We build packing-line equipment and sell it to small bottling plants, where two people still stack water packs by hand.
We want to add a palletizing collaborative robot to the catalogue, delivered as one complete station.

1. We expect to sell 120 a year, as a middle-priced product.
2. It handles shrink-wrapped packs of 24 half-litre bottles, about 400 × 260 × 210 mm. Payload is 20 kg. Packs stand against each other, so only their tops are free.
3. Packs arrive behind the station on a conveyor 1,000 mm above the floor.
4. It fills a pallet on either side in turn. Pallets are 1,200 × 1,200 × 150 mm, stacked to 2.2 m including the pallet.
5. The gap between the two pallets may be 900 mm at most, and the station 1.65 m deep.
6. Pallets come on hand trucks. They must be located without measuring, and the station must know that one is there. A pallet can arrive with 12 J.
7. Five packs a minute while a guard reports the area free. It may slow down when people walk in. ISO 10218-1 and ISO/TS 15066 apply.
8. If power fails or someone presses stop, neither arm nor pack may come down.
9. Some customers tip packs or fit their own tools, so the tool must point any way. Their tools fit ISO 9409-1-63-4-M6.
10. Sites have single-phase 230 V, 3.5 kW, and compressed air at 0.5 to 0.8 MPa.
11. It is unloaded by forklift, with forks 120 × 45 mm that spread to 900 mm over their outsides. It weighs 650 kg at most. Floors are concrete and may be drilled.
12. It works in dry halls at 5 to 35 °C, and is never hosed down.

---

**The far corner of the bottom layer sets the reach**

I put the pallets' inner faces 400 mm from the middle. The farthest pack centre is then 1,470 mm out and 450 mm along, or 1,537 mm from the arm's turning axis. In the bottom layer the pack's top is 360 mm above the floor. The tool reaches 427 mm below the wrist's first axis (J4), so J4 must come down to 787 mm.

With links of 950 and 800 mm and the shoulder at 1,819 mm, J4 gets √(1,750² − 1,032²) = 1,413 mm out. The wrist adds 145 mm ahead, and the tool stands 178 mm to one side. The tool's axis therefore reaches 1,568 mm, which leaves 31 mm to spare.

The pallets can't come much closer together. Over the nearest row the tool stands 530 mm out, and the wrist reaches 265 to 325 mm back from it, the most at the right pallet's front corner. That leaves only about 5 mm there beside a cabinet 400 mm wide, so the controller lays low packs in that corner with their long side outward, which puts the tool 600 mm out. With each pallet 100 mm further in, the wrist would strike the cabinet.

**The top layer asks for a shoulder that rises**

To pass over its neighbours at 2.2 m with 50 mm to spare, a pack needs J4 at 2,887 mm. From a fixed shoulder at 1,819 mm, the arm would be almost straight and would cut through any packs of the top layer that already stand at the near edge. A higher fixed shoulder loses the bottom corner, where only 31 mm are spare. Longer links overload the shoulder drive, which is nearly used up already.

So the arm stands on a column that lifts 650 mm. Over the top layer J4 then lies only 418 mm above the shoulder.

**Six axes, because packs are tipped**

A four-axis palletizing arm keeps its tool upright by linkage. It is cheaper, but it can't tip a pack. I use six rotary joints in three sizes.

| Joint | Motor × ratio × efficiency | Rated, N m | Peak, N m | Asked, N m |
|---|---|---|---|---|
| J1, J2 | 11.6 × 121 × 0.75 | 1,052 | 1,400 | about 1,020 at J2 |
| J3 | 5.6 × 121 × 0.75 | 508 | 800 | about 440 |
| J4 to J6 | 1.3 × 121 × 0.75 | 117 | 217 | about 45 at J4, tool hanging |

The J2 and J3 loads are estimates for 20 kg at full stretch. The pack alone gives 20 × 9.81 × 1.895 = 372 N m at J2, and the arm's own weight gives the rest. J2 keeps 3% of its rating there, so the controller accelerates a stretched arm gently.

Each joint is coaxial: a frameless motor, a strain-wave reducer with a crossed-roller bearing, a brake and two encoders. Servos beside the joints, driving by belt, would also work. The coaxial layout has a hollow shaft, so the harness runs inside from joint to joint. J1's bearing takes 1,487 N m of tilting against about 1,020 from the arm.

**Arm links from tube and castings**

The upper arm is 6061 tube, 122 mm across with a 5 mm wall. At its bored ends 1,000 N m give 1,000,000 / 46,100 = 22 MPa. Welding would soften the tube and pull it out of line, so turned sleeves are bonded and pinned into its ends in a jig.

The housings are sand-cast A356 with walls of 4.5 to 6 mm, milled where they mate. At 120 to 360 a year, die-casting tools wouldn't pay. Each housing bulges opposite its neck. Caps are moulded ABS, and the shrouds over the tube screws are printed PA12.

**A lift drive inside the column**

The column is 250 mm square with a 5 mm wall. The arm's moment stresses it by only about 3 MPa. Its width comes from the drive: a 130 mm servo on a 200 × 190 mm plate stands inside the 240 mm opening.

About 215 kg rise with the pack, or 2.1 kN. Through a 10 mm lead at 85% efficiency that asks 3.9 N m of a motor rated at 6.4. At 1,200 rpm the column moves 200 mm/s.

Four guide blocks run on two rails. The mast must end below the cabinet's roof, so 650 mm of stroke leave a carriage only 279 mm high, with its blocks 186 mm apart. The arm's moment puts 1,020 / 0.186 / 2 = 2.7 kN on each block. A longer carriage would load them less, but needs a taller cabinet.

The ball nut tilts on a rocker ring, so small errors of line don't bend the screw.

**Carrying the moment to the floor**

The mast is bolted between two 8 mm girders on a 15 mm deck, and picked shims fill the gaps. The feet stand 490 mm apart. Taken low, at 500 kg, the station's weight resists tipping with 500 × 9.81 × 0.245 = 1,200 N m, against 1,020 from a stretched arm. Braking would use up that margin, so the feet have lugs for floor anchors. The anchors aren't in the model yet, and must be sized for braking before release.

Two tubes under the deck take the forks. The guide screws stand out 11 mm below the tubes' roofs, and forks would lift on their ends. So a steel strip 40 mm wide and 12 mm thick runs under each roof between the nuts, welded in at both mouths, and leaves 132 × 50 mm clear. The tubes' ends carry the pallet guides. Each guide has a lead-in, a stop bar and a sensor 30 mm ahead of the stop. About 8 kN on the bar's tip gives 8,000 × 80 / 4,000 = 160 MPa.

**Gripping uneven tops**

Clamps need free sides, so the gripper is a vacuum pad of soft foam with 40 cells. Each cell has a 0.8 mm orifice, which limits the leak where it misses a bottle. With half of them sealed at 55 kPa, the pad holds 20 × 707 mm² × 0.055 = 780 N, four times the pack's weight.

**Cables, hoses and stopping**

A hybrid harness, plugged in at each joint, feeds the arm through the hollow shafts. The vacuum hose runs outside, where it is easy to replace. Its slack covers the conveyor and both pallets, but not whole turns of the joints. An energy chain brings both up the column.

On a stop the controller first brakes all axes smoothly. After 0.5 s the drives lose power and spring-applied brakes close. J2's brake holds 12 × 121 = 1,452 N m, and the lift's holds 12 N m against the load's 2,100 × 0.01 / 2π = 3.3. The air valve keeps its state without current, so the vacuum stays on. If the compressed air itself fails, the pack is lost. A power cut can stop the compressor too, so a spring-closed catch of 3 kg at most must swing under each lifted pack, from a side without neighbours, and let go only just above its place. At the farthest pack J2 has 1,052 − 1,020 + 372 − 20 × 9.81 × 1.537 = 102 N m left, and the catch takes 3 × 9.81 × 1.537 = 45.

**Assembly and service**

1. Weld the base. Build the mast with its rails and carriage, and bolt it in.
2. Hang the drive in the column, lower both, align the screw on its jacks and tighten the drive's foot.
3. Fit the filled mounting plate, then lower the cabinet over the column.
4. Add foot, chain, rear cover and guides.
5. Build each joint drive on the bench, slide it into its housing and assemble the arm outward.

Joint boards are reached under four-screw caps. A worn foam pad comes off with its plate, by screws from above.

**Check against the brief**

1. Volume: processes suit 120 a year. Price: not costed, so a middle price stays open until the parts are quoted.
2. Payload 20 kg: to be checked once the arm is weighed, as J2 keeps only 3% at full stretch by estimate, with the tool hanging. There the catch would take 3 × 9.81 × 1.895 = 56 N m where 32 are left, so the controller keeps packs within the pallets' reach. Grip to be tested on real packs.
3. Conveyor: met; with the column down, J4 works about 180 mm below the shoulder. With it up, beside a tall stack, that is 832 mm, and the tool still gets √(1,750² − 832²) + 145 = 1,685 mm ahead.
4. Pallets and 2.2 m stack: reach met, with 31 mm spare at the bottom far corner. Clearance to be tested: when the arm faces the conveyor, shoulder and hose overhang the left pallet by about 40 mm, so beside a tall stack the controller raises the column before the arm swings there.
5. Gap 800 mm and depth 1,488 mm, from isolator knob to pallet stops: met.
6. Pallet sensing: met, by a sensor 30 mm ahead of the stop. Location: guide and stop set it, but a pallet up to 30 mm short of the stop still counts as there. How far packs may overhang, and what gap at the guide the sensor may accept, have to be worked out, and the sensor moved nearer the stop if 30 mm prove too much. The 12 J impact: to be tested.
7. Five packs a minute: to be tested. Without a guard the tool keeps to 250 mm/s, and a quarter turn alone takes about 10 s. The station is sold complete, so two safety scanners come in the box, at a higher price, with floor brackets and cables. On site they take the place of the bridging plugs in the two guard sockets. They stand at opposite outer corners and watch all four sides, because full pallets hide people from the station. Conformity with both standards: to be tested.
8. Holding on power loss or stop: met by calculation for the arm while the tool hangs, with J2's brake at 1,452 N m against about 1,020, to be tested. With a level pack it isn't shown for the wrist (point 9). Not met for the pack if the air fails too: the catch's shape, what opens it against its spring, and its way under the pack have still to be worked out.
9. Tool interface: met by screws, pilot and pin. The flange is 98 mm across behind, which would keep off tools that reach round its rim, so its last 8 mm are turned to the standard's 80. Any angle: met for 20 kg only briefly. A pack held out level asks about 130 N m of J4 or J5, above their rated 117 but below their peak of 217. At full stretch it would also take J2 and J3 past their ratings. The catch, about 550 mm from the axis, adds 3 × 9.81 × 0.55 = 16, which makes 146. So the controller holds a pack level for at most 4 s of a 12 s cycle, and within the reach that J2 and J3 bear at their ratings. With about 50 N m while the tool hangs, that heats a wrist motor like a steady √((4 × 146² + 8 × 50²) / 12) = 94. The wrist brakes hold 1.3 × 121 = 157, only 11 above an estimate. So wrist, tool and catch must be weighed before release, and a stronger brake fitted if no clear margin is left. The brakes' hold is to be tested, as is the catch's hold on a tipped pack. Whether 4 s are enough for customers who tip packs is still to be asked of the buyer.
10. Supply: 230 V and 3.5 kW, to be tested. The supplies could deliver 4.2 kW together, so the controller keeps lift and arm peaks apart. Air pressure: met by the air unit, which takes 0.5 to 0.8 MPa; the ejector's vacuum at 0.5 is to be tested.
11. Forks: they fit, with 62 − 12 = 50 mm clear and 710 + 120 = 830 mm over their outsides, and lift on the strips, to be tested. Mass: the pieces add up to roughly 570 kg, to be weighed.
12. Temperature: to be tested. The shoulder and elbow caps have open slots, which only a dry hall allows.

The model that follows still lacks the catch. That holds up its release, because a pack could fall. Its parts list also lacks the floor anchors and the two scanners with their brackets and cables, which must be in before the first sale.

design.py (build123d, millimetres) builds the pieces and their assembly, and ends with product, the parts list, where each made piece names the folder of its shop programs. Its other words: bodies: what moves as one, the first standing still; joins: how the copies of a body hold; joints: a tree, each at 0 in the pose drawn; stops: copies that meet at the end of a range; couples: gears, screws, belts and cables; cables: drawn only; order: each copy with the way it comes from, and how far; show: about six seconds of the product at work; stands: false if it is held, hung or bolted down; mounted: what a wall, door or bench holds; yearly: how many are made in a year; spec: the ratings, loads, sizes and flows of such a product; drives: what moves each axis; tools: tool points with their payload. Part 1 of 5:

FILE: design.py
"""Palletizing collaborative robot: a six-axis arm on a lifting column above its control cabinet."""
from collections import defaultdict
from dataclasses import dataclass, replace
from math import acos, atan2, cos, degrees, pi, radians, sin, sqrt, tan

from build123d import *


# ---------------------------------------------------------------- standard fasteners
PITCH = {3: 0.5, 4: 0.7, 5: 0.8, 6: 1.0, 8: 1.25, 10: 1.5, 12: 1.75, 16: 2.0}
TAP_DRILL = {3: 2.5, 4: 3.3, 5: 4.2, 6: 5.0, 8: 6.8, 10: 8.5, 12: 10.2, 16: 14.0}
CLEARANCE = {3: 3.4, 4: 4.5, 5: 5.5, 6: 6.6, 8: 9.0, 10: 11.0, 12: 13.5}
HEAD = {3: 5.5, 4: 7.0, 5: 8.5, 6: 10.0, 8: 13.0, 10: 16.0, 12: 18.0}  # ISO 4762
KEY = {3: 2.5, 4: 3, 5: 4, 6: 5, 8: 6, 10: 8, 12: 10}
COUNTERBORE = {3: 6.5, 4: 8.5, 5: 10.5, 6: 11.5, 8: 15.0, 10: 18.0, 12: 20.0}
SUNK_HEAD = 2.24  # ISO 10642, times the thread
LEAD_IN = 0.5
SLIP, WIDE_SLIP = 0.04, 0.1  # play of a spigot in its bore: small or glued ones, and those over 100 mm
BEARING_TIGHT = 0.012  # interference of a ball bearing on its ground journal

# ---------------------------------------------------------------- axes
COLUMN_TOP = 1550
FOOT_HEIGHT = 154
UPPER_ARM, FOREARM = 950, 800  # J2 to J3, J3 to J4
SEAM = 1  # between the two links of a joint
SWING, UPPER_LEAN, FORE_LEAN, TOOL_TURN = 10, 23.5, 132, 4
STROKE, OVERTRAVEL = 650, 8  # the limit switches trip halfway through the overtravel, and the buffers end it


@dataclass(frozen=True)
class Frame:
    """What sits on the shafts of a joint and behind its motor. Shoulder and elbow share one frame"""
    name: str
    seat: float  # the shaft under the magnets
    journal: float
    shaft_bore: float
    bearing: tuple  # outside diameter, width, number
    tube: float  # the hollow output shaft at its seats
    tube_stock: tuple  # outside, bore
    tail_bearing: tuple
    plate: float  # of the rear plate, where brake and boards stand
    screw: int
    brake: tuple  # diameter, length, length of its screws
    brake_torque: float  # N m
    brake_circle: float
    post_circle: float
    posts: tuple  # under the encoder board, the support and the drive board
    encoder: tuple  # diameter and width of a ring, radius of its read chip
    board: float
    lead_at: float  # radius at which the motor's three leads rise, each straight to its hole in the drive board
    lead: float
    stacker_at: float  # radius of the connector between the two boards
    washer: tuple  # wave washer: thickness, waves, free and fitted height
    inner_seal: tuple  # on the rotor shaft's nose: bore, outside, width
    nut: tuple  # GB/T 810, on the rotor shaft: thread, outside
    harness: float
    plug: tuple  # length, width, height
    plug_at: float
    pins: tuple  # holes for the plug's power pins and for the motor's wires


BIG = Frame("Large", seat=58, journal=45, shaft_bore=33, bearing=(68, 12, 6909), tube=30, tube_stock=(32, 24), tail_bearing=(42, 7, 6806),
            plate=131, screw=4, brake=(92, 26, 35), brake_torque=12, brake_circle=82, post_circle=104, posts=(35, 15, 8), encoder=(60, 6, 24.25),
            board=126, lead_at=53, lead=5, stacker_at=52, washer=(0.5, 4, 4.5, 2.5), inner_seal=(40, 47, 4), nut=(42, 58), harness=9, plug=(22, 20, 14), plug_at=42, pins=(4.4, 4.4))
SMALL = Frame("Small", seat=32, journal=25, shaft_bore=17, bearing=(37, 7, 6805), tube=15, tube_stock=(16, 12), tail_bearing=(24, 5, 6802),
              plate=83, screw=3, brake=(54, 16, 25), brake_torque=1.3, brake_circle=47, post_circle=63, posts=(23, 12, 8), encoder=(36, 5, 13.5),
              board=80, lead_at=31, lead=2.5, stacker_at=25.5, washer=(0.4, 3, 3.2, 2), inner_seal=(20, 26, 4), nut=(22, 35), harness=6, plug=(11, 13, 8), plug_at=25, pins=(2.9, 1.7))
# The front bearing locates the rotor both ways against the gear's thrust, at most 562 N at the shoulder and 174 N at the wrist. A retainer clamps its outer ring on the case's lip.
# The shaft nut clamps wave generator and inner ring on the shaft's shoulder, with 7 and 2.5 kN, so that the faces' friction alone carries the motor's peak torque.
# The rear bearing floats. The wave washers preload it with 140 and 45 N at under 1000 MPa, and use half their travel at most.
RETAINER, RETAINER_SCREWS, RETAINER_RIM = 3, (3, 8, 6), 5  # thickness; thread, length and count; from the screws to the bearing and to the edge
NIP = 0.15  # the outer ring stands that far out of its seat, more than its width's tolerance
SHAFT_NUT, SHAFT_PITCH, SHAFT_RELIEF = 8, 1.5, (2.3, 3)  # the nut's height; the relief's depth on the diameter, and its width
DISC, DISC_GAP = (3, 6), 0.1  # heights of a brake disc's faces, and its air on each side when released
SPLINE, SPLINE_PLAY = (12, 3, 6), 0.1  # of a brake's hub: teeth, and root and tip over the journal's diameter
BOARD = 1.6
PHASE_ANGLES, STACKER_ANGLE, BRAKE_ANGLE = (130, 50, 285), 240, 308
STACKER, STACKER_SOCKET, STACKER_HOLE = (14, 4), 4.5, 16  # 2 x 7 pins at 2 mm
RING_GAP = 1.4  # from board to encoder ring, which sits on a shoulder of its shaft: 0.4 over the read chip
SET_SCREW = (3, 6)  # of the encoder rings
# A large drive board loses 22 W at 51 A. Vias, pads, the cup-shaped support and the motor case lead it into the housing, by 1 K/W in all.
HEAT_RING, HEAT_PAD = (56, 84, 5), (4, 60)  # on a large support: diameters and height; a pad's free thickness and arc
CUP, CUP_LAP, CUP_SCREWS = 138, 12, (3, 8, 4)  # a large support's skirt, its lap on the rear plate, and thread, length and count of its screws
LINER, LINER_PLAY, LINER_SEAT = 1.2, 0.6, 2  # keeps the harness off the output shaft
FUSE_BLOCK, FUSE_AT, FUSE_SCREWS = (18, 40, 18), 26, 30  # on the elbow's hub
HARNESS_BEND, HARNESS_ROOM = 3.1, 2  # least radius, in diameters; clearance where it passes a housing's rim
DIAMOND = (0.25, 1, 0.02)  # of a diamond pin: width of its lands, as a part of its diameter; room beyond its tip; interference of its p6 shank
ROTOR_WHEEL = (7, 8, 3)  # of the shoulder's rotor: magnets with their ring, web, and hub's wall
FLAT = 1  # depth of the flats that drive wave generator and brake


@dataclass(frozen=True)
class Joint:
    """One size of joint. z runs from the housing's output face to its cap, x along its neck, and the bulge lies opposite."""
    name: str
    barrel: float
    bulge: float
    step: float  # where the bulge begins
    neck_at: float
    height: float
    cap: float
    roof: float
    wall: float
    rim: float
    hub: float  # spigot of the output hub
    hub_length: float
    web: float  # of the hub
    cross_screws: tuple  # thread, length, count
    cross_at: float  # from the socket's rim
    frame: Frame
    size: int  # of the strain wave gear
    ratio: int
    reducer: float
    reducer_length: float  # from its output face to its back
    reducer_circle: float
    reducer_screws: tuple
    output: float  # the reducer's output ring
    output_circle: float
    output_screws: tuple
    dowel: tuple  # the diamond pin that clocks the hub
    generator: float  # wave generator
    stator: float
    air: float  # diameter of the air gap
    stack: float  # length of the motor's iron
    end_turns: float
    torque: tuple  # of the motor: rated, peak, N m
    seal: float  # section of the lip seal
    case: float  # round the stator
    plate_screw: int  # length
    flange: float  # of the motor case
    ledge: float  # the housing's tapped ring


# The reducers are the long hat-type units of sizes 50, 40 and 25, with their catalogue diameters, lengths and bolt circles. They bear a mean torque of
# 1057, 586 and 140 N m, repeated peaks of 1404, 802 and 217 N m, and tilting moments of 1487, 849 and 258 N m.
# The motors run shut in, without a fan: their rated torques ask under 16 kPa of the air gaps.
SHOULDER = Joint("Shoulder", barrel=222, bulge=27, step=26, neck_at=114, height=236, cap=32, roof=16, wall=6, rim=15,
                 hub=204, hub_length=21, web=12, cross_screws=(6, 16, 20), cross_at=12.5, frame=BIG, size=50, ratio=121,
                 reducer=214, reducer_length=64, reducer_circle=200, reducer_screws=(8, 80, 12), output=170, output_circle=146, output_screws=(10, 30, 8), dowel=(8, 20),
                 generator=124, stator=140, air=98, stack=50, end_turns=9, torque=(11.6, 20), seal=6, case=156, plate_screw=12, flange=9, ledge=17)
ELBOW = Joint("Elbow", barrel=190, bulge=26, step=26, neck_at=102, height=214, cap=32, roof=16, wall=5, rim=14,
              hub=174, hub_length=21, web=10, cross_screws=(6, 16, 12), cross_at=12.5, frame=BIG, size=40, ratio=121,
              reducer=170, reducer_length=53, reducer_circle=158, reducer_screws=(6, 65, 12), output=132, output_circle=114, output_screws=(8, 25, 8), dowel=(6, 16),
              generator=99, stator=115, air=76, stack=40, end_turns=9, torque=(5.6, 10), seal=6, case=131, plate_screw=25, flange=9, ledge=14)
WRIST = Joint("Wrist", barrel=122, bulge=14, step=18, neck_at=68, height=152, cap=12, roof=18, wall=4.5, rim=10,
              hub=108, hub_length=14, web=6, cross_screws=(4, 12, 8), cross_at=8, frame=SMALL, size=25, ratio=121,
              reducer=110, reducer_length=37, reducer_circle=102, reducer_screws=(4, 45, 8), output=85, output_circle=72, output_screws=(5, 16, 6), dowel=(4, 10),
              generator=61, stator=69, air=46, stack=26, end_turns=6, torque=(1.3, 2.6), seal=4, case=83, plate_screw=16, flange=5, ledge=10)
CRANK = replace(ELBOW, name="Crank", bulge=16, neck_at=110, height=208, cap=12, roof=16)  # the forearm's side of the elbow
UPPER_ROOT = replace(SHOULDER, step=42, neck_at=112, height=250)  # the upper arm's side of the shoulder
EFFICIENCY = 0.75  # of a strain wave gear
EGG = 0.8  # radius of the bulge, as a part of the barrel's
STEP_SLOPE = 8
STOCK = 3  # on the castings' machined faces
BAND, BAND_GRIP = 1.5, 0.9  # the closed elastic ring that covers a coupling's screws; it is that much smaller than its seat
BASE_NECK, WRIST_NECK = 133, 76  # from a barrel's axis to its neck's face
VENTS, VENT_PITCH, VENT_WIDTH = 7, 11, 5
RIBS, RIB = 4, (1.5, 0.8)  # grooves in a faceted cap's band: width, depth
FLARE = ((0, 1, 1), (0.4, 0.85, 0.98), (0.7, 0.35, 0.7), (0.9, 0.05, 0.16), (1, 0, 0))  # along a neck: what is left of its root's size at the sides, and toward the cap
CAP_WALL, CAP_SEAT, CAP_BOSS, CAP_DRAFT = 3, 3, 2, 1
CAP_EDGE, CAP_COVE = 5, 2  # radius of a faceted cap's edge; and, in every cap, of the corners inside


@dataclass(frozen=True)
class Flange:
    """Where a link's tube is bolted to a housing."""
    reach: float  # from the barrel's axis to the seat
    root: float  # diameter of the neck at the barrel's axis
    size: float
    skirt: float  # of the shroud over its screws
    length: float  # of the shroud
    circle: float
    screws: tuple
    tube: tuple
    sunk: float = 0
    thick: float = 12


UPPER_TUBE, FORE_TUBE = (122, 5, 100, 100), (106, 4, 90, 80)  # diameter; wall, and bore and length of the spigots in it
UPPER_FOOT = Flange(reach=156, root=210, size=156, skirt=20, length=40, circle=140, screws=(6, 25, 12), tube=UPPER_TUBE)
UPPER_HEAD = Flange(reach=120, root=184, size=168, skirt=22, length=60, circle=150, screws=(6, 25, 12), tube=UPPER_TUBE)
FORE_HEAD = Flange(reach=114, root=182, size=146, skirt=20, length=46, circle=128, screws=(6, 25, 8), tube=FORE_TUBE, sunk=13)
FORE_END, FORE_END_LENGTH = 120, 30
TUBE_SEAT = 1.2
BOND, TUBE_PIN, TUBE_PINS_AT = 0.2, (6, 8), 17  # play of a spigot in its bored seat; the two pins that clock it, and their distance from the tube's end
PILOT_DEPTH, NECK_RING = 5, 22
SHROUD_PLAY, SHROUD_LIP, SHROUD_ANGLE = 0.5, (0.8, 2.5), 359  # the lip lies in a rebate of the flange: depth, width
DOWEL = (6, 16)

# ---------------------------------------------------------------- hose
HOSE = 25
HOLDER_LENGTH, HOLDER_OFF, HOLDER_PAD, HOLDER_LIP = 30, 23, 2, (4, 5)  # the lip round the eye's upper edge: width, height
STRAP, STRAP_WIDTH, STRAP_SCREWS = 0.8, 18, (42, 170)
STRAP_SLOTS, STRAP_SLOT, STRAP_SLOT_PITCH = 10, (1.6, 9), 4
UPPER_HOLDERS, UPPER_HOLDER_TURN = (236, 752), 20  # along the link from its first axis
FORE_HOLDERS, FORE_HOLDER_TURN = (184, 676), 56

# ---------------------------------------------------------------- foot and tool
FOOT_SIZE, FOOT_CORNER, FOOT_FLANGE = 240, 22, 40
FOOT_BOLTS = 188
FOOT_DOWELS, FOOT_BORE = 204, 176
SOCKET, SOCKET_TURN, SOCKET_HEIGHT, SOCKET_PLUG = 25, 84, 82, 56  # the arm's connector, M25 x 1.5, and how far its plug stands out
TOOL_STEPS = ((120, 32), (110, 50), (98, 58), (80, 66))  # diameter, and depth below the J6 seam
TOOL_ROOM, TOOL_SOCKET = 84, 41
CONVERTER, CONVERTER_SCREWS = (20, 44, 10), 34
TOOL_CIRCLE, TOOL_PILOT = 63, 40  # ISO 9409-1-63-4-M6
EXTENSION, EXTENSION_LENGTH = 45, 216
ADAPTER_STEPS = ((82, 16), (66, 30))
ADAPTER_ROOM, ADAPTER_CIRCLE = (34, 10), 22
EXTENSION_BORE, EXTENSION_CIRCLE, EXTENSION_SEAT = 25, 35, 8
COLLAR, COLLAR_HEIGHT, COLLAR_AT, COLLAR_FLAT, PORT_TURN = 58, 30, 90, 25, 30  # the flat is 29 wide, the elbow's seal 27
PORT, PORT_PITCH = 20, 1.5  # M20 x 1.5
BOSS, BOSS_HEIGHT, BOSS_CORNER = (96, 280), 22, 4
BOSS_CIRCLE, BOSS_GROOVE = 58, (72, 77.4, 1.5)
BOSS_POCKET, BOSS_POCKETS_APART = (86, 90, 19), 180
GRIPPER, GRIPPER_HEIGHT, GRIPPER_CORNERS = (220, 340), 28, (5, 11)
GRIPPER_WALL, GRIPPER_ROOF, GASKET = 12, 5, 1
SIEVE, FOAM = 5, 20
# With half the cells open they leak 95 L/min, the ejector keeps -55 kPa at the pad, and the other half hold 780 N.
SUCKERS, SUCKER_PITCH, SUCKER, ORIFICE = (5, 8), 38, 30, 0.8

# ---------------------------------------------------------------- cabinet
SHEET, BEND = 2, 2
WIDTH, FRONT, SPLIT, REAR, TOP = 400, -880, 130, 322, 1100
CORNER = 25  # the front's bevelled edges
SLOPE_RUN, SLOPE_RISE = 280, 300
SLOPE = degrees(atan2(SLOPE_RISE, SLOPE_RUN))
RETURN = 11  # the flanges where side walls and rear cover meet
ROOF_SCREWS = (-205, 175)  # in line with the rails, before and behind the column
ROOF_BAR, ROOF_PAD = (330, 25, 8), (6.6, 18)  # the front pair hold a bar that stiffens the roof at its opening; the rear pair draw it onto the mast, on rubber
COVER_NOTCH = (6.5, 30)  # depth and height of the notches by which the cover's flanges pass the mast's screws
SCREEN, GLASS, SCREEN_AT = (340, 255), (276, 190), 266
SCREEN_HOLE, SCREEN_STUDS = (300, 226), (322, 200)
BUTTON, BUTTON_AT, BUTTON_PITCH = 22, 58, 60  # IEC 60947-5-1 hole 22.3
LAMPS_APART, LAMPS_AT = 280, -400
ISOLATOR, ISOLATOR_AT = 64, 545
ISOLATOR_SCREWS = 36
GRILLE, GRILLE_AT = 168, (-335, 968)
FAN, FAN_SCREWS = 120, 105
DOOR, DOOR_AT, DOOR_DEPTH, DOOR_LAP = (520, 640), (-440, 500), 15, 15
HINGES_APART, HINGE_OFF, LOCK_IN, LATCH_PLAY = 440, 9, 45, 0.6
INTAKE_DROP = 170  # cool air enters low in the door
EARTH_STUD, EARTH_HEIGHT, COVER_EARTH_AT = (5, 12, 0.8), 400, (-40, 280)  # thread, length, flange
EARTH_BAR, EARTH_BAR_AT, EARTH_WAYS, EARTH_PITCH = (12, 8), (-40, -770), 9, 15  # on the deck: width, height
GUARD_SOCKETS = ((-790, 450), (-740, 450))  # in the left wall, for a scanner, light curtain or gate at each pallet
INLETS = ((-790, 170), (-740, 170))  # mains and air, in the left wall
EXHAUST, DRAIN = ((110, -420), 28), ((50, -340), 8)  # place and hole in the deck, through which spent air and condensate leave the cabinet
KEY_TAIL = (2.5, 75)
WALL_SCREWS, FRONT_SCREWS, COVER_SCREW, SHELL_HOLE = (-720, -460, -200, 60), 240, 250, 7.5
PANEL, PANEL_AT, PANEL_SHEET = (530, 20, 680), (147, -535), 5  # mounting plate: width, foot, top
UPRIGHT, UPRIGHTS_APART, UPRIGHT_SCREWS = 25, 220, (40, 665)
DIN_AT, DIN_LENGTH = 600, 490
TAB = 14  # of the units on the mounting plate
UNITS = {  # place, width, height, depth
    "Robot controller": ((-130, 440), 230, 150, 110), "Lift drive": ((60, 430), 60, 180, 170), "Brake chopper": ((180, 430), 80, 180, 60),
    "Arm supply": ((100, 215), 280, 180, 64), "Air unit": ((-180, 255), 110, 110, 80), "Ejector": ((-155, 110), 190, 70, 75), "Safety controller": ((-75, 255), 56, 120, 75)}
MODULES = {  # places along the rail, width, depth
    "Breaker": ((205,), 36, 70), "Contactor": ((150, 100), 45, 85), "Control supply": ((35,), 63, 110), "Safety relay": ((-25,), 45, 110),
    "IO module": ((-90,), 80, 70), "Terminal row": ((-180,), 95, 48)}

# ---------------------------------------------------------------- base
DECK, DECK_THICK = 100, 15
UNDER = DECK - DECK_THICK
RELIEF = (1, 100)
# Two girders on the deck take the arm's 1000 N m from the mast to the feet, and let the mast tilt by 0.2 mrad.
GIRDER, GIRDER_TOP = 8, ((-850, 30), (-180, 90), (100, 240), (300, 240))  # thickness; places along the deck, and heights
# The mast goes between them with 4 mm to spare on each side, and stands on the deck before shims and screws go in. The screws' friction holds 3600 N m.
MAST_SCREWS, MAST_HOLE, MAST_WASHER = (70, (125, 190, 255, 320)), 12, (8.4, 24, 2)  # apart, and heights; they float 2 mm each way, under ISO 7093 washers
SHIM, SHIM_RIM, POST_LEAD_IN = 4, 15, 4  # a shim is cut in thicknesses from 1 to 6, and picked to fill the gap at its girder's root
FORK, FORKS_AT, FORK_LENGTH = (140, 70, 4), (-560, 150), 790
LIFT_STRIP = (FORK_LENGTH - 10, 40, 12)  # thicker than the guide screws stand out, and narrow enough for a spanner on their nuts
FOOT_BAR, FOOT_BARS_AT, FEET_APART = (560, 80, 25), (-830, 275), 490
GUIDE, GUIDE_OUT, GUIDE_SCREW = (50, 5), 400, 370  # over the pallet's nearest row the wrist clears the cabinet
GUIDE_SPAN, GUIDE_FLAT, GUIDE_SCREWS_APART = (-700, 550), 70, 80  # ends of the straight; width of the flat leg; two screws on each fork tube
# A pallet on a hand truck brings 12 J, which its wood turns into about 8 kN. The stop yields at 11 kN on its tip, and the guide's screws slip at 13.
LEAD_BAR, LEAD_ANGLE = (120, 8), 30  # length, thickness
PALLET_STOP, STOP_LAND = (80, 20, 60), 7  # how far it stands out, thickness, height; room for the weld beside the guide
SENSOR_AT, SENSOR_HEIGHT, SENSOR_INLET = 520, 118, 100  # it sees a pallet only when that is within 30 of the stop

# ---------------------------------------------------------------- lift
COLUMN, COLUMN_CORNER = 250, 9
COLUMN_WALL, SKIRT_FOOT, NUT_SEAT, NUT_PLATE, TOP_PLATE = 5, 205, 585, 15, 20
COLUMN_GAP = 3
CHAIN, CHAIN_AT, CHAIN_WALL, CHAIN_PITCH = (40, 64), (100, 224), 3, 50  # it bends across its 40 side, and loops from x = 100 to x = -100
CHAIN_LOOP, CHAIN_SPLIT, CHAIN_FIXED = 420, 470, 800  # heights of the loop's centre, of the first link that rides with the column, and of the fixed end
CHAIN_FOOT, CHAIN_FOOT_SCREWS = (30, 8), 40  # the fixed end's bracket: height, thickness
CHAIN_HOSE, CHAIN_CABLE = 212, 244  # they lie side by side in the chain
BRACKET, BRACKET_END = (115, 150, 30), 125
BRACKET_SHEET, BRACKET_SCREWS = 4, (25, 60)
ELBOW_RISE, ELBOW_REACH, ELBOW_TURN = 64, 295, 9
CUFF, CUFF_CLAMP = 31, (9, 0.7, 14)  # the clamp: width, thickness, and distance from the cuff's end
RAILS_APART, RAIL, RAIL_LENGTH, RAIL_FOOT, RAIL_PITCH = 306, (23, 22), 940, 120, 60  # HGR25
BLOCK, BLOCK_SCREWS, BLOCK_THREAD, BLOCKS_AT = (48, 84, 40), 35, 8, (172, 358)  # HGH25CA
BUFFER = (25, 15)
POST, POST_TOP, POST_OFF = (50, 120), 1075, -2  # from the middle of its rail outward
MAST = RAILS_APART + POST[0] + 2 * POST_OFF
GIRDERS_APART = MAST + 2 * SHIM
# The left rail and its blocks lie against milled shoulders. The right ones float, and are tightened as the carriage is run along.
RAIL_SHOULDER, FLOAT = 3, 0.5
CARRIAGE_SPAN = (DECK + BUFFER[1] + OVERTRAVEL, POST_TOP - BUFFER[1] - OVERTRAVEL - STROKE)
CARRIAGE, CARRIAGE_SHEET, CARRIAGE_NOTCH = (RAILS_APART + BLOCK[0], CARRIAGE_SPAN[1] - CARRIAGE_SPAN[0], 16), 20, (220, 55)
SKIM, SKIM_TOP = 1, CARRIAGE_SPAN[1] + 3  # the carriage's seat is milled on the welded column
CARRIAGE_FACE = COLUMN / 2 - SKIM
CARRIAGE_SCREWS, COLUMN_PAD = (180, (230, 280, 330, 380)), (50, 180, 12)  # apart, and heights; the tapped pads inside the skirt
# The pads lie in the skirt's corners, welded to rear and side wall by 4 mm fillets, so that the screws' pull goes straight into the side walls.
PAD_AT, PAD_REBATE = COLUMN / 2 - COLUMN_WALL - COLUMN_PAD[0] / 2, 5  # the rebate clears the tube's inside radius
SEAT_STOCK = 5  # milled off the seats of rails and arm
TOP_ISLAND, CARRIAGE_LAND = 120, RAILS_APART - BLOCK[0]  # what stays unmilled, round the holes for clamping
POST_FACE = CARRIAGE_FACE + CARRIAGE[2] + BLOCK[2]
CROSS_BAR, CROSS_BARS_AT, CROSS_SCREWS = (330, 80, 20), (150, 560, 990), 200
RISERS, RISER_Y, TWIN_CLAMP, TWIN_SCREW = (50, 15), 281, (68, 36, 30), 29  # hose and harness rise behind the chain's loop
STOP_PLATE, STOP_SCREWS, STOP_SEAT = (46, 150, 20), (195, 255), 9
SWITCHES_AT = (CARRIAGE_SPAN[0] - OVERTRAVEL / 2, CARRIAGE_SPAN[1] + STROKE + OVERTRAVEL / 2)
# The braked motor turns the ball screw directly, through a keyed jaw coupling whose jaws meet if its spider fails.
SCREW, LEAD, SCREW_TOP, JOURNAL = 32, 10, 1320, 19  # ball screw; its key passes through the bearings
NUT, NUT_FLANGE, NUT_CIRCLE, NUT_PLAY = (50, 90), (80, 14), 65, 2
# The nut floats. The column rests on it through a ring with two crossed lands, so that it tilts 5 mrad either way to suit the screw, and takes 4.4 N m of moment at most.
# Four shoulder screws, tight in the nut plate, take its torque, and keep it seated by wave washers.
SHOULDER_SCREW, NUT_WASHER, NUT_FLOAT = (8, 30, 6, 11), (8.4, 16, 0.5), 0.7  # ISO 7379: shoulder and its length, thread and its length; the gap under a head
ROCKER, ROCKER_LAND = (100, SHOULDER_SCREW[1] - NUT_FLANGE[1] - NUT_FLOAT), (4, 0.5)  # diameter and height; width and height
MOTOR, MOTOR_LENGTH, MOTOR_FLANGE, MOTOR_SPIGOT, MOTOR_CIRCLE, MOTOR_SHAFT, MOTOR_TORQUE = 130, 200, 12, 110, 145, (22, 55), (6.4, 19)
MOTOR_AT, MOTOR_PLATE = 370, (200, 190, 15)  # height of the motor's face
PILLAR, PILLARS_APART = 25, (170, 160)
# The drive's foot stands clear of the welded deck on four hollow jack screws. They set the ball screw parallel to the rails, within 0.05 mm in 300 by a dial gauge on the carriage.
# With the column at the bottom, the foot then finds its place under the nut, and the screws through the jacks are tightened last.
DRIVE_FOOT, DRIVE_FOOT_SCREWS, DRIVE_FOOT_GAP = (340, 190, 12), (300, 120), 3
JACK, JACK_PITCH, JACK_BORE, JACK_HEAD, JACK_NUT = (20, 27), 1.5, 11, (17, 6), (30, 10)  # thread and its length; hexagons across flats, and their heights
COUPLING, COUPLING_HUB, SPIDER, JAW, COUPLING_SCREW = 55, 30, 18, (28, 16, 40), (5, 12)  # a jaw's inner diameter, height and angle
THRUST, THRUST_AT, THRUST_LIP, THRUST_CAP = (25, 52, 15), 491, 6, 8  # 7205
THRUST_HOUSING, THRUST_ROOM, THRUST_CIRCLE, THRUST_FLANGE, THRUST_FLANGE_CIRCLE = 100, 70, 76, (150, 12), 130
LOCK_NUT = (38, 10)
WASHER = (8.4, 16, 1.6)  # ISO 7089
SENSOR_GROMMET, HARNESS_GROMMET = (10, 5), (14, 10)  # hole, bore


# ================================================================ drawing aids
def profile(*corners):
    """Half the section of a turned piece, from corners (diameter, z) or (diameter, z, chamfer)."""
    points, out = [Vector(c[0] / 2, c[1]) for c in corners], []
    for k, (corner, p) in enumerate(zip(corners, points)):
        sides = (points[k - 1], points[(k + 1) % len(points)])
        out += [p + (q - p).normalized() * corner[2] for q in sides] if len(corner) > 2 else [p]
    with BuildSketch(Plane.XZ) as sketch:
        with BuildLine():
            Polyline(*out, close=True)
        make_face()
    return sketch.sketch


def ring(inside, outside, low, high):
    return profile((inside, low), (outside, low), (outside, high), (inside, high))


def circle(diameter, count, z=0, start=0, down=False):
    """Places on a bolt circle; their z points out of the work."""
    return [Rot(Z=start + k * 360 / count) * Pos(diameter / 2, 0, z) * Rot(X=180 * down) for k in range(count)]


def around(diameter, count, z, start=None):
    """Places round a cylinder, with z pointing outward."""
    return [Rot(Z=(180 / count if start is None else start) + k * 360 / count) * Pos(diameter / 2, 0, z) * Rot(Y=90) for k in range(count)]


def grid(a, b, z=0, down=False):
    """The corners of a rectangle; its two ends, if one side is 0."""
    return [Pos(x, y, z) * Rot(X=180 * down) for x in sorted({-a / 2, a / 2}) for y in sorted({-b / 2, b / 2})]


def drilled(places, d, depth):
    with Locations(*places):
        Cylinder(d / 2, depth, align=(Align.CENTER, Align.CENTER, Align.MAX), mode=Mode.SUBTRACT)


def tapped(places, d, depth):
    """Blind threads, drilled three pitches deeper."""
    drilled(places, TAP_DRILL[d], depth + 3 * PITCH[d])
    drilled(places, d, depth)


def counterbored(places, d, seat, depth):
    """Clearance holes whose screw heads sit at the depth seat."""
    drilled(places, CLEARANCE[d], depth)
    drilled(places, COUNTERBORE[d], seat)


def countersunk(places, d, depth):
    head, hole = SUNK_HEAD * d + 0.4, CLEARANCE[d]
    section = profile((0, -depth), (hole, -depth), (hole, (hole - head) / 2), (head + 2, 1), (0, 1))
    for at in places:
        revolve(at * Rot(Z=45) * section, Axis(at.position, at.z_axis.direction), mode=Mode.SUBTRACT)


def egg(j, inset=0, z=0):
    """Outline of a barrel with its bulge."""
    big, small = j.barrel / 2, EGG * j.barrel / 2
    centre = small - big - j.bulge
    turn = acos((big - small) / centre)
    a, b = Vector(cos(turn), sin(turn)) * (big - inset), Vector(centre, 0) + Vector(cos(turn), sin(turn)) * (small - inset)
    with BuildSketch(Plane.XY.offset(z)) as sketch:
        with BuildLine():
            ThreePointArc((a.X, -a.Y), (big - inset, 0), a)
            Line(a, b)
            ThreePointArc(b, (centre - small + inset, 0), (b.X, -b.Y))
            Line((b.X, -b.Y), (a.X, -a.Y))
        make_face()
    return sketch.sketch


def neck(j):
    """The neck's own frame: its origin on the barrel's axis, z along the neck."""
    return Pos(Z=j.neck_at) * Rot(Y=90)


def turn_neck(j, section, mode=Mode.ADD):
    revolve(neck(j) * section, Axis((0, 0, j.neck_at), (1, 0, 0)), mode=mode)


def rod(d, low, high, edge=0):
    """Section of a solid round."""
    return profile((0, low), (d, low, edge) if edge else (d, low), (d, high, edge) if edge else (d, high), (0, high))


def block(x, y, z, at=(0, 0), mode=Mode.ADD):
    """A box about the point at, between the heights z."""
    with Locations((*at, (z[0] + z[1]) / 2)):
        Box(x, y, abs(z[1] - z[0]), mode=mode)


def prism(sides, flats, low, high, mode=Mode.ADD):
    with BuildSketch(Plane.XY.offset(low)) as sketch:
        RegularPolygon(flats / 2, sides, major_radius=False)
    extrude(sketch.sketch, high - low, mode=mode)


def folded(points, plane, t=SHEET, r=BEND):
    """Section of bent sheet: the points run along one face, and the metal lies to their left."""
    face = [Vector(*p) for p in points]
    left = [Vector(-(b - a).Y, (b - a).X).normalized() for a, b in zip(face, face[1:])]
    back = [p + (a + b) * (t / (1 + a.dot(b))) for p, a, b in zip(face, [left[0], *left], [*left, left[-1]])]
    with BuildSketch(plane) as sketch:
        with BuildLine():
            Polyline(*face, *reversed(back), close=True)
        make_face()
        for p, q, a, b in zip(face[1:], back[1:], left, left[1:]):
            for corner, radius in zip((p, q), (r + t, r) if a.cross(b).Z > 0 else (r, r + t)):
                fillet(sketch.vertices().sort_by_distance(corner)[0], radius)
    return sketch.sketch


def facing(origin, z, x):
    return Location(Plane(origin, x_dir=x, z_dir=z))


# ================================================================ housings: sand castings
def levels(j):
    """Where things lie along a joint's axis"""
    f = j.frame
    z = {"output": j.seal, "ring": j.seal + j.reducer_screws[0] + 1}
    z["case"] = z["output"] + j.reducer_length
    z["generator"] = z["case"] - round(j.reducer_length / 3)
    z["thread"] = z["generator"] - SHAFT_NUT - 1
    z["inner seal"] = z["thread"] - 1 - f.inner_seal[2]
    z["nose"] = z["inner seal"] - 1
    z["ledge"] = z["case"] + j.flange
    z["room"] = z["ledge"] + j.ledge
    z["retainer"] = z["case"] + 2
    z["front bearing"] = z["retainer"] + RETAINER
    z["lip"] = z["front bearing"] + f.bearing[1]
    z["floor"] = z["lip"] + f.screw - 1
    z["iron"] = z["floor"] + 3 + j.end_turns
    z["rear bearing"] = z["iron"] + j.stack + j.end_turns + 3
    z["plate"] = z["rear bearing"] + 2
    z["brake"] = z["plate"] + f.bearing[1] + f.screw
    z["encoder board"] = z["brake"] + f.posts[0]
    z["motor ring"] = z["encoder board"] - RING_GAP - f.encoder[1]
    z["output ring"] = z["encoder board"] + BOARD + RING_GAP
    z["support"] = z["encoder board"] + BOARD + f.posts[1]
    z["tail bearing"] = z["support"] + f.screw - 2 - f.tail_bearing[1]
    z["drive board"] = z["support"] + f.screw + f.posts[2]
    return z


def harness_drop(j):
    """Radius at which the harness comes down from the outer plug, beside the motor case"""
    f = j.frame
    return max(f.plug_at + f.plug[0] / 2 + HARNESS_BEND * f.harness, j.case / 2 + f.harness)


def cap_inset(j):
    return j.wall + j.frame.screw / 2 + 1.5


def cap_screws(j, z):
    """Four places over the housing's rim, each with its x outward."""
    inset, big, small = cap_inset(j), j.barrel / 2, EGG * j.barrel / 2
    return [Rot(Z=a) * Pos(big - inset, 0, z) for a in (-50, 50)] + [Pos(X=small - big - j.bulge) * Rot(Z=a) * Pos(small - inset, 0, z) for a in (-130, 130)]


def band_seat(j):
    return j.barrel - 2 - 2 * BAND


def coupling_holes(j):
    """Where the cross screws enter a socket, in the frame of the joint whose hub it takes."""
    return around(band_seat(j), j.cross_screws[2], -SEAM - j.cross_at)


def coupling_dowel(j, at=Location()):
    """The pin between two cross screws, which clocks the hub in its socket."""
    return [at * p for p in around(band_seat(j), 1, -SEAM - j.cross_at, 0)]


def cross_pin(j):
    return WRIST.dowel if j.frame is SMALL else DOWEL


def couple(j, at):
    """Machines the socket for the hub of a joint that stands at that place: bore, seat of the gap ring, countersinks and dowel hole. The screws draw its wall onto the hub."""
    floor = -SEAM - j.hub_length
    bore = profile((0, floor), (j.hub, floor), (j.hub, -SEAM - LEAD_IN), (j.hub + 2 * LEAD_IN, -SEAM), (0, -SEAM))
    for cut in (bore, ring(band_seat(j), j.barrel + 2, floor, -SEAM)):
        revolve(at * cut, Axis(at.position, at.z_axis.direction), mode=Mode.SUBTRACT)
    countersunk([at * p for p in coupling_holes(j)], j.cross_screws[0], (j.barrel - j.hub) / 2)
    drilled(coupling_dowel(j, at), cross_pin(j)[0], (j.barrel - j.hub) / 2)


CRANK_SOCKET, FOOT_SOCKET = Pos(Z=-SEAM) * Rot(X=180), Pos(Z=FOOT_HEIGHT + SEAM) * Rot(Z=180 - SWING)


def neck_socket(j, reach):
    return neck(j) * Pos(Z=reach + SEAM)


def neck_face(end):
    return end.reach + end.sunk if isinstance(end, Flange) else end


def neck_size(end):
    return end.size + 1.5 * end.sunk


def flared(j, end, inset=0):
    """Sections of a neck that flows from the whole length of the barrel into a tube's flange."""
    r, sections = neck_size(end) / 2, []
    for along, sides, capward in FLARE:
        half, long = r + sides * (end.root / 2 - r) - inset, r + capward * (j.height - j.neck_at - 4 - r) - 1.3 * inset
        with BuildSketch(neck(j) * Pos((half - long) / 2, 0, along * neck_face(end))) as sketch:
            Ellipse(max((half + long) / 2, half), half)
        sections.append(sketch.sketch)
    return sections


def barrel_outside(j, end, more=0):
    """A housing as cast, outside; more lengthens its three ends. The neck is straight for a joint of the same size, and flared to a tube's flange."""
    reach, slope, tip = j.barrel + j.bulge, tan(radians(STEP_SLOPE)), neck_face(end)
    with BuildPart() as body:
        extrude(egg(j, 0.5), j.height + more)
        revolve(profile((0, -1), (2 * reach, -1), (2 * reach, j.step + (reach - j.barrel / 2) * slope), (0, j.step - j.barrel / 2 * slope)), Axis.Z, mode=Mode.SUBTRACT)
        fillet([e for e in body.faces().filter_by(GeomType.CONE)[0].edges() if e.geom_type != GeomType.LINE and e.length > 1], j.bulge / 4)
        revolve(rod(j.barrel, -more, j.height + more), Axis.Z)
        if isinstance(end, Flange):
            loft(flared(j, end))
            if more:
                turn_neck(j, rod(neck_size(end) - 1, tip - 1, tip + more))
        else:
            turn_neck(j, rod(j.barrel - 2, 0, tip + more))
    return body.part


def barrel_room(j, end, more=1):
    """What the core leaves open in a housing"""
    z, tip, w = levels(j), neck_face(end), j.wall
    driven = j is not CRANK
    floor = z["room"] if driven else j.step + 3 * w
    mouth = j.reducer - 2 * STOCK if driven else j.hub - 4 * STOCK
    with BuildPart() as chamber:
        extrude(egg(j, w + 0.5, floor), j.height - j.rim - floor)
        fillet(chamber.edges().filter_by(Axis.Z, reverse=True), 3)
    with BuildPart() as room:
        if isinstance(end, Flange):
            throat, lip = end.tube[0] - 4 * STOCK, end.reach - NECK_RING
            loft(flared(j, end, w + 1))
            split(bisect_by=Plane.YZ.offset(lip), keep=Keep.BOTTOM)
            turn_neck(j, rod(throat, lip - 1, tip + more))
        else:
            throat = j.hub - (2 if j is WRIST else 4) * STOCK
            turn_neck(j, rod(throat, 0, tip + more))
        if driven:
            revolve(rod(j.barrel + 2 * w - 12, -1, floor), Axis.Z, mode=Mode.SUBTRACT)
        add(chamber.part)
        extrude(egg(j, j.rim + 1, floor + 1), j.height + more - floor - 1)
        if j in (ELBOW, WRIST):  # a notch in the rim lets the harness pass
            notch = 1.5 * j.frame.harness
            with BuildSketch(Plane.XY.offset(j.height - j.rim - 4)):
                with Locations((harness_drop(j) + j.frame.harness / 2 + HARNESS_ROOM - notch, 0)):
                    Circle(notch)
            extrude(amount=j.rim + 4 + more)
        ledge = j.reducer_circle - 2.8 * j.reducer_screws[0] if driven else mouth
        revolve(profile((0, -more), (mouth, -more), (mouth, z["ledge"] - STOCK), (ledge, z["ledge"] - STOCK), (ledge, floor + 2), (0, floor + 2)) if driven else rod(mouth, -more, floor + 2), Axis.Z)
    return room.part


def flange_holes(end):
    return circle(end.circle, end.screws[2], start=180 / end.screws[2])


def flange_dowel(end):
    return [Pos(X=end.circle / 2)]


def housing(j, end):
    z, tip = levels(j), neck_face(end)
    outside, room = barrel_outside(j, end), barrel_room(j, end)
    with BuildPart() as part:
        add(outside)
        add(room, mode=Mode.SUBTRACT)
        if j is CRANK:
            couple(ELBOW, CRANK_SOCKET)
        else:
            revolve(profile((0, 0), (j.reducer + 2 * LEAD_IN, 0), (j.reducer, LEAD_IN), (j.reducer, z["ledge"]), (0, z["ledge"])), Axis.Z, mode=Mode.SUBTRACT)
            drilled(circle(j.reducer_circle, j.reducer_screws[2], z["ledge"], 180 / j.reducer_screws[2], down=True), j.reducer_screws[0], j.ledge)
        drilled(cap_screws(j, j.height), j.frame.screw, j.rim + 4)
        if isinstance(end, Flange):
            seat, pilot = neck(j) * Pos(Z=end.reach), end.tube[0]
            turn_neck(j, profile((0, end.reach - PILOT_DEPTH - 1), (pilot, end.reach - PILOT_DEPTH - 1), (pilot, end.reach - LEAD_IN), (pilot + 2 * LEAD_IN, end.reach), (0, end.reach)), Mode.SUBTRACT)
            if end.sunk:
                turn_neck(j, rod(end.size + 2, end.reach, tip), Mode.SUBTRACT)
            tapped([seat * p for p in flange_holes(end)], end.screws[0], end.screws[1] - end.thick + 2)
            drilled([seat * p for p in flange_dowel(end)], DOWEL[0], DOWEL[1] / 2)
        else:
            couple(j, neck_socket(j, end))
    return part.part


def make_base_housing():
    return housing(SHOULDER, BASE_NECK)


def make_shoulder_housing():
    return housing(UPPER_ROOT, UPPER_FOOT)


def make_elbow_housing():
    return housing(ELBOW, UPPER_HEAD)


def make_crank_housing():
    return housing(CRANK, FORE_HEAD)


def make_wrist_housing():
    return housing(WRIST, WRIST_NECK)


def foot_outside(more=0):
    """The arm's foot as cast: it is drawn from the sand toward its flange."""
    with BuildPart() as body:
        with BuildSketch(Plane.XY.offset(-more)):
            RectangleRounded(FOOT_SIZE + more / 14, FOOT_SIZE + more / 14, FOOT_CORNER + more / 28)
        with BuildSketch(Plane.XY.offset(FOOT_FLANGE)):
            RectangleRounded(FOOT_SIZE - 3, FOOT_SIZE - 3, FOOT_CORNER - 1.5)
        loft()
        fillet(body.edges().group_by(Axis.Z)[-1], 3)
        revolve(profile((0, 0), (SHOULDER.barrel + 4, 0), (SHOULDER.barrel - 2, FOOT_HEIGHT + more), (0, FOOT_HEIGHT + more)), Axis.Z)
        fillet(body.edges().filter_by(GeomType.CIRCLE).filter_by(lambda e: e.is_closed and abs(e.center().Z - FOOT_FLANGE) < 0.1), 4)
    return body.part


def foot_room(more=1):
    """Section of the foot's core"""
    throat = SHOULDER.hub - 2 * STOCK
    return profile((0, -more), (FOOT_BORE, -more), (FOOT_BORE, FOOT_FLANGE / 2), (SHOULDER.hub, FOOT_FLANGE + 10), (SHOULDER.hub, FOOT_HEIGHT - 45), (throat, FOOT_HEIGHT - 33),
                   (throat, FOOT_HEIGHT + more), (0, FOOT_HEIGHT + more))


FOOT_PORT = around(SHOULDER.barrel - 6, 1, SOCKET_HEIGHT, SOCKET_TURN)[0]


def make_foot():
    outside = foot_outside()
    with BuildPart() as part:
        add(outside)
        revolve(foot_room(), Axis.Z, mode=Mode.SUBTRACT)
        couple(SHOULDER, FOOT_SOCKET)
        counterbored(grid(FOOT_BOLTS, FOOT_BOLTS, FOOT_FLANGE), 12, 2, FOOT_FLANGE)
        drilled(grid(0, FOOT_DOWELS, down=True), 8, 11)
        drilled([FOOT_PORT * Pos(Z=5)], SOCKET + 10, 5)
        drilled([FOOT_PORT], SOCKET, 14)
    return part.part


# ================================================================ caps and gap rings
def roof_edges(lid, above):
    """Where a lid's roof meets its walls."""
    return [e for e in lid.edges() if e.bounding_box().min.Z > above and len([f for f in lid.faces() if e in f.edges() and f.normal_at().Z > 0.5]) == 1]


def faceted_lid(j, inset):
    r, eave = j.barrel / 2, j.height + j.cap - inset
    with BuildPart() as lid:
        extrude(egg(j, inset, j.height - inset), j.cap + j.roof + inset, taper=CAP_DRAFT)
        with BuildSketch(Plane.XZ):
            Polygon((r + 1, j.height - 9), (r + 1, eave + j.roof * 0.3), (r * 0.6, eave + j.roof), (r * 0.1, eave + j.roof), (-r - j.bulge - 1, eave), (-r - j.bulge - 1, j.height - 9), align=None)
        extrude(amount=j.barrel, both=True, mode=Mode.INTERSECT)
        fillet(roof_edges(lid, j.height + 1), CAP_COVE if inset else CAP_EDGE)
    return lid.part


def vented_lid(j, inset):
    """A round-edged lid with a raised deck that falls away toward the bulge."""
    r, eave = j.barrel / 2, j.height + j.cap - inset
    with BuildPart() as lid:
        with BuildSketch(Plane.YZ):
            Polygon((-r * 0.68 + inset, eave - 9), (r * 0.68 - inset, eave - 9), (r * 0.58 - inset, eave + j.roof), (-r * 0.58 + inset, eave + j.roof), align=None)
        extrude(amount=j.barrel, both=True)
        with BuildSketch(Plane.XZ):
            Polygon((-r - 6, eave - 9), (r, eave - 9), (r, eave + j.roof - 6), (r * 0.7 - inset, eave + j.roof), (-r * 0.1, eave + j.roof), (-r - 6, eave - 1), align=None)
        extrude(amount=j.barrel, both=True, mode=Mode.INTERSECT)
        extrude(egg(j, 6 + inset, eave - 9), 10 + j.roof, taper=3 * CAP_DRAFT, mode=Mode.INTERSECT)
        if inset:
            fillet(roof_edges(lid, eave - 4), CAP_COVE)
    with BuildPart() as skirt:
        extrude(egg(j, inset, j.height - inset), j.cap, taper=CAP_DRAFT)
        fillet(skirt.edges().group_by(Axis.Z)[-1], 12 - inset)
        add(lid.part)
    return skirt.part


def pocket_size(j):
    return 2 * cap_inset(j) - 8


def cap_room(j, lid):
    """The inside of a cap, with a boss round each screw's pocket"""
    room, r = lid(j, CAP_WALL), pocket_size(j) / 2 + CAP_BOSS
    with BuildPart() as part:
        add(room)
        with BuildSketch(Plane.XY.offset(j.height)):
            with Locations(*cap_screws(j, 0)):
                with Locations((r, 0)):
                    SlotOverall(4 * r, 2 * r)
        extrude(amount=j.cap + j.roof, taper=-CAP_DRAFT, mode=Mode.SUBTRACT)
    return part.part


def cap(j, lid):
    r, top = j.barrel / 2, j.height + j.cap + j.roof
    outside, room = lid(j, 0), cap_room(j, lid)
    with BuildPart() as part:
        add(outside)
        add(room, mode=Mode.SUBTRACT)
        with BuildSketch(Plane.XY.offset(j.height + CAP_SEAT)):
            with Locations(*cap_screws(j, 0)):
                Circle(pocket_size(j) / 2)
        extrude(amount=j.cap + j.roof, taper=-CAP_DRAFT, mode=Mode.SUBTRACT)
        drilled(cap_screws(j, j.height + CAP_SEAT), CLEARANCE[j.frame.screw], CAP_SEAT)
        if lid is vented_lid:
            with BuildSketch(Plane.XY.offset(top - 12)):
                with Locations(*[(k * VENT_PITCH * j.barrel / SHOULDER.barrel, side * r * 0.63) for k in range(VENTS) for side in (-1, 1)]):
                    Rectangle(VENT_WIDTH, r * 0.2)
            extrude(amount=13, taper=-3 * CAP_DRAFT, mode=Mode.SUBTRACT)
        else:
            with Locations(*[(r * (0.1 + 0.5 * (k + 1) / (RIBS + 1)), 0, top) for k in range(RIBS)]):
                Box(RIB[0], r * 1.4, 2 * RIB[1], mode=Mode.SUBTRACT)
    return part.part


def make_shoulder_cap():
    return cap(SHOULDER, vented_lid)


def make_elbow_cap():
    return cap(ELBOW, vented_lid)


def make_crank_cap():
    return cap(CRANK, faceted_lid)


def make_wrist_cap():
    return cap(WRIST, faceted_lid)


def gap_ring(j):
    """Stretched over its housing, and pushed into its seat once the screws are in."""
    with BuildPart() as part:
        revolve(ring(band_seat(j) - BAND_GRIP, band_seat(j) - BAND_GRIP + 2 * BAND, -j.hub_length - SEAM + 0.2, -0.5), Axis.Z)
    return part.part

def make_shoulder_gap_ring():
    return gap_ring(SHOULDER)


def make_elbow_gap_ring():
    return gap_ring(ELBOW)


def make_wrist_gap_ring():
    return gap_ring(WRIST)


# ================================================================ links: tubes bonded and pinned on turned sleeves
def tube_pins(tube, z):
    return around(tube[0], 2, z, 0)


def tube_seat(tube):
    return tube[0] - 2 * tube[1] + TUBE_SEAT


def spigot(tube, root):
    """Corners of what enters a tube from the shoulder at root"""
    d, (bore, lap) = tube_seat(tube) - BOND, tube[2:]
    return (d, root, LEAD_IN), (d, root + lap, LEAD_IN), (bore, root + lap, LEAD_IN)


def pin_holes(tube, z):
    drilled(tube_pins(tube, z), TUBE_PIN[0], (tube[0] - tube[2]) / 2 + 0.5)


def sleeve(end):
    (tube, _, bore, _), rim, (deep, wide) = end.tube, end.size - 2 * BAND - SHROUD_PLAY, SHROUD_LIP
    with BuildPart() as part:  # under its shroud
        revolve(profile((bore, -PILOT_DEPTH, LEAD_IN), (tube - WIDE_SLIP, -PILOT_DEPTH, LEAD_IN), (tube - WIDE_SLIP, 0), (rim - 2 * deep, 0), (rim - 2 * deep, wide), (rim, wide), (rim, end.thick, LEAD_IN),
                        *spigot(end.tube, end.thick)), Axis.Z)
        drilled([p * Pos(Z=end.thick) for p in flange_holes(end)], CLEARANCE[end.screws[0]], end.thick)
        drilled([p * Rot(X=180) for p in flange_dowel(end)], DOWEL[0], DOWEL[1] / 2 + 1)
        pin_holes(end.tube, end.thick + TUBE_PINS_AT)
    return part.part


def shroud(end):
    """A split cone over a sleeve's screws. It is opened over the tube, and its lip drops behind the flange."""
    inner, top, (deep, wide) = end.size - 2 * BAND, end.tube[0] + SHROUD_PLAY, SHROUD_LIP
    low, lip = SHROUD_PLAY / 2, wide - SHROUD_PLAY / 2
    with BuildPart() as part:
        revolve(profile((inner - 2 * deep, low), (end.size, low), (end.size, end.skirt), (top + 2 * BAND, end.length), (top, end.length), (top, end.length - 0.5), (inner, end.skirt - 0.5),
                        (inner, lip), (inner - 2 * deep, lip)), Axis.Z, SHROUD_ANGLE)
    return part.part


def make_shoulder_shroud():
    return shroud(UPPER_FOOT)


def make_elbow_shroud():
    return shroud(UPPER_HEAD)


def make_crank_shroud():
    return shroud(FORE_HEAD)


def make_shoulder_sleeve():
    return sleeve(UPPER_FOOT)


def make_elbow_sleeve():
    return sleeve(UPPER_HEAD)


def make_crank_sleeve():
    return sleeve(FORE_HEAD)


def cross_threads(j, inside):
    drilled(around(j.hub, j.cross_screws[2], -SEAM - j.cross_at), j.cross_screws[0], (j.hub - inside) / 2 + 0.5)
    drilled(coupling_dowel(j), cross_pin(j)[0], (band_seat(j) - inside) / 2 + 0.5)


def make_wrist_sleeve():
    """The forearm's end: it has the spigot of a wrist hub."""
    j, (tube, _, bore, _) = WRIST, FORE_TUBE
    low, top = -SEAM - j.hub_length, FORE_END_LENGTH
    with BuildPart() as part:
        revolve(profile((bore, low, LEAD_IN), (j.hub - WIDE_SLIP, low, LEAD_IN), (j.hub - WIDE_SLIP, 0), (FORE_END, 0, LEAD_IN), (FORE_END, top - 12), (tube + 2, top), *spigot(FORE_TUBE, top)), Axis.Z)
        cross_threads(j, bore)
        pin_holes(FORE_TUBE, top + TUBE_PINS_AT)
    return part.part


UPPER_SPAN = (UPPER_FOOT.reach + UPPER_FOOT.thick, UPPER_ARM - UPPER_HEAD.reach - UPPER_HEAD.thick)
FORE_SPAN = (FORE_HEAD.reach + FORE_HEAD.thick, FOREARM - WRIST_NECK - SEAM - FORE_END_LENGTH)


def link_pins(tube, span):
    return tube_pins(tube, span[0] + TUBE_PINS_AT) + tube_pins(tube, span[1] - TUBE_PINS_AT)


def link_tube(tube, span):
    (low, high), bore, seat, deep = span, tube[0] - 2 * tube[1], tube_seat(tube), tube[3] + 2
    with BuildPart() as part:
        revolve(profile((seat, low, 2 * LEAD_IN), (tube[0], low), (tube[0], high), (seat, high, 2 * LEAD_IN),
                        (seat, high - deep), (bore, high - deep - 2), (bore, low + deep + 2), (seat, low + deep)), Axis.Z)
        drilled(link_pins(tube, span), TUBE_PIN[0], tube[1] + 1)
    return part.part


def make_upper_arm_tube():
    return link_tube(UPPER_TUBE, UPPER_SPAN)


def make_forearm_tube():
    return link_tube(FORE_TUBE, FORE_SPAN)


def hose_holder(tube):
    """An eye for the hose on a saddle; the strap passes between them."""
    r = tube[0] / 2
    with BuildPart() as part:
        with BuildSketch():
            with Locations((r + HOLDER_OFF / 2 - 3, 0)):
                Rectangle(HOLDER_OFF + 6, HOSE + 5)
            with Locations((r + HOLDER_OFF, 0)):
                Circle(HOSE / 2 + 6)
                Circle(HOSE / 2 + 0.5, mode=Mode.SUBTRACT)
            Circle(r, mode=Mode.SUBTRACT)
        extrude(amount=HOLDER_LENGTH / 2, both=True)
        with BuildSketch(Plane.XY.offset(HOLDER_LENGTH / 2)):
            with Locations((r + HOLDER_OFF, 0)):
                Circle(HOSE / 2 + 6 + HOLDER_LIP[0])
                Circle(HOSE / 2 + 0.5, mode=Mode.SUBTRACT)
            Circle(r + HOLDER_PAD, mode=Mode.SUBTRACT)
        extrude(amount=-HOLDER_LIP[1])
        revolve(ring(2 * (r + HOLDER_PAD), 2 * (r + HOLDER_PAD + 2), -STRAP_WIDTH / 2 - 0.5, STRAP_WIDTH / 2 + 0.5), Axis.Z, mode=Mode.SUBTRACT)
    return part.part


def make_upper_hose_holder():
    return hose_holder(UPPER_TUBE)


def make_fore_hose_holder():
    return hose_holder(FORE_TUBE)


def strap(tube, screw_at):
    """Worm-drive clamp, drawn round the tube and the holder's saddle."""
    r = tube[0] / 2
    with BuildPart() as part:
        with BuildSketch():
            for grow, mode in ((STRAP, Mode.ADD), (0, Mode.SUBTRACT)):
                with BuildSketch(mode=Mode.PRIVATE) as pad:
                    Circle(r + HOLDER_PAD + grow)
                    with Locations((r, 0)):
                        Rectangle(r, HOSE + 5.4 + 2 * grow, mode=Mode.INTERSECT)
                    Circle(r + grow)
                add(pad.sketch, mode=mode)
        extrude(amount=STRAP_WIDTH / 2, both=True)
        with Locations(*[Rot(Z=screw_at + degrees((14 + k * STRAP_SLOT_PITCH) / r)) * Pos(X=r) for k in range(STRAP_SLOTS)]):
            Box(4 * STRAP, *STRAP_SLOT, mode=Mode.SUBTRACT)
        with Locations(Rot(Z=screw_at) * Pos(X=r + 5)):
            Box(9, 18, 14)
            Cylinder(4, 30, rotation=(90, 0, 0))
    return part.part


# ================================================================ inside a joint: made pieces, all
def bearing_lip(f):
    """Bore of what bears on a rotor bearing's outer ring."""
    return f.bearing[0] - 2 * f.screw


def abutment(f):
    """Diameter of what bears on its inner ring."""
    return f.journal + f.bearing[1] / 2


def retainer_holes(f, z):
    return circle(f.bearing[0] + 2 * RETAINER_RIM, RETAINER_SCREWS[2], z, 15, down=True)


def retainer(f):
    with BuildPart() as part:
        revolve(ring(bearing_lip(f), f.bearing[0] + 4 * RETAINER_RIM, 0, RETAINER), Axis.Z)
        countersunk(retainer_holes(f, 0), RETAINER_SCREWS[0], RETAINER)
    return part.part


def motor_case(j):
    """The front bearing goes in from the gear's side."""
    f, z = j.frame, levels(j)
    outer, lip, recess = f.bearing[0], bearing_lip(f), z["front bearing"] + NIP
    with BuildPart() as part:
        revolve(profile((j.generator + 12, z["case"], LEAD_IN), (j.reducer - WIDE_SLIP, z["case"], LEAD_IN), (j.reducer - WIDE_SLIP, z["ledge"], LEAD_IN), (j.case, z["ledge"]), (j.case, z["plate"], LEAD_IN),
                        (j.stator, z["plate"], LEAD_IN), (j.stator, z["iron"]), (j.stator - 3, z["iron"]), (j.stator - 3, z["floor"]), (lip, z["floor"]),
                        (lip, z["lip"]), (outer, z["lip"]), (outer, recess, LEAD_IN), (j.generator + 12, recess)), Axis.Z)
        drilled(reducer_holes(j, z["case"]), CLEARANCE[j.reducer_screws[0]], j.flange)
        tapped(retainer_holes(f, recess), RETAINER_SCREWS[0], RETAINER_SCREWS[1] - RETAINER + 1)
        tapped(plate_holes(j, z["plate"]), f.screw, j.plate_screw - plate_grip(j) + 2)
    return part.part


def reducer_holes(j, z):
    return circle(j.reducer_circle, j.reducer_screws[2], z, 180 / j.reducer_screws[2], down=True)


def output_holes(j, z):
    return circle(j.output_circle, j.output_screws[2], z, 180 / j.output_screws[2], down=True)


def output_dowel(j, z):
    return circle(j.output_circle, 1, z, down=True)


def plate_holes(j, z):
    return circle((j.stator + j.case) / 2, 4, z)


def plate_grip(j):
    """A rear plate's thickness under its screws. Round the shoulder's wide stator they stand on a flange, outside the support's skirt."""
    f = j.frame
    return f.bearing[1] + f.screw - CUP_LAP * (j.case > f.plate)


def brake_holes(f, z):
    return circle(f.brake_circle, 3, z, 30)


def post_holes(f, z):
    return circle(f.post_circle, 3, z, 90)


def lead_holes(f, z):
    return [Rot(Z=angle) * Pos(f.lead_at, 0, z) for angle in PHASE_ANGLES]


def stacker_place(f, z):
    return Rot(Z=STACKER_ANGLE) * Pos(f.stacker_at, 0, z) * Rot(Z=90)


def cup_screws(z):
    """Round a large support's skirt, whose rim lies at z."""
    return around(CUP, CUP_SCREWS[2], z + CUP_LAP / 2, 20)


def flat(f, low, high):
    """Mills a driving flat on the rotor shaft."""
    block(10, f.journal, (low, high), (f.journal / 2 - 1 - FLAT + 5, 0), Mode.SUBTRACT)


def rotor_shaft(j):
    """The front journal ends inside its bearing, so that the wave generator bears on the inner ring."""
    f, z = j.frame, levels(j)
    start, end, abut, front = z["thread"], z["motor ring"] + f.encoder[1], abutment(f), z["front bearing"] + 0.5
    journal, keyed, tail, seat = f.journal + BEARING_TIGHT, f.journal - 2 - SLIP, f.journal - 4 - SLIP, f.seat - SLIP
    thread, (deep, wide) = f.nut[0], SHAFT_RELIEF
    with BuildPart() as part:
        revolve(profile((f.shaft_bore, z["nose"]), (f.inner_seal[0], z["nose"], LEAD_IN), (f.inner_seal[0], start), (thread, start, LEAD_IN), (thread, z["generator"] + wide), (keyed, z["generator"] + wide, 0.2),
                        (keyed, front), (journal, front, LEAD_IN), (journal, z["lip"]),
                        (abut, z["lip"]), (abut, z["iron"] - 3), (f.seat + 4, z["iron"] - 3), (f.seat + 4, z["iron"]), (seat, z["iron"]), (seat, z["iron"] + j.stack + 1, LEAD_IN),
                        (abut, z["iron"] + j.stack + 1), (abut, z["rear bearing"]), (journal, z["rear bearing"]), (journal, z["brake"], LEAD_IN), (keyed, z["brake"]),
                        (keyed, z["motor ring"], LEAD_IN), (tail, z["motor ring"]), (tail, end, LEAD_IN), (f.shaft_bore, end)), Axis.Z)
        revolve(ring(thread - deep, thread, z["generator"], z["generator"] + wide), Axis.Z, mode=Mode.SUBTRACT)
        flat(f, start, z["front bearing"])
        flat(f, z["brake"] + 0.5, z["motor ring"])
    return part.part


def output_shaft(j):
    """The tube that carries the harness through the joint and the output's angle back to the encoder. It is bonded into the reducer, comes out with it, and slides in the tail bearing."""
    f, z = j.frame, levels(j)
    (outside, bore), seat, end = f.tube_stock, f.tube - SLIP, z["support"] + f.screw
    with BuildPart() as part:
        revolve(profile((bore, z["output"], 0.3), (seat, z["output"], 0.3), (seat, z["nose"] - 1), (outside, z["nose"] - 1), (outside, z["output ring"]),
                        (seat, z["output ring"]), (seat, end, 0.3), (bore, end, 0.3)), Axis.Z)
    return part.part
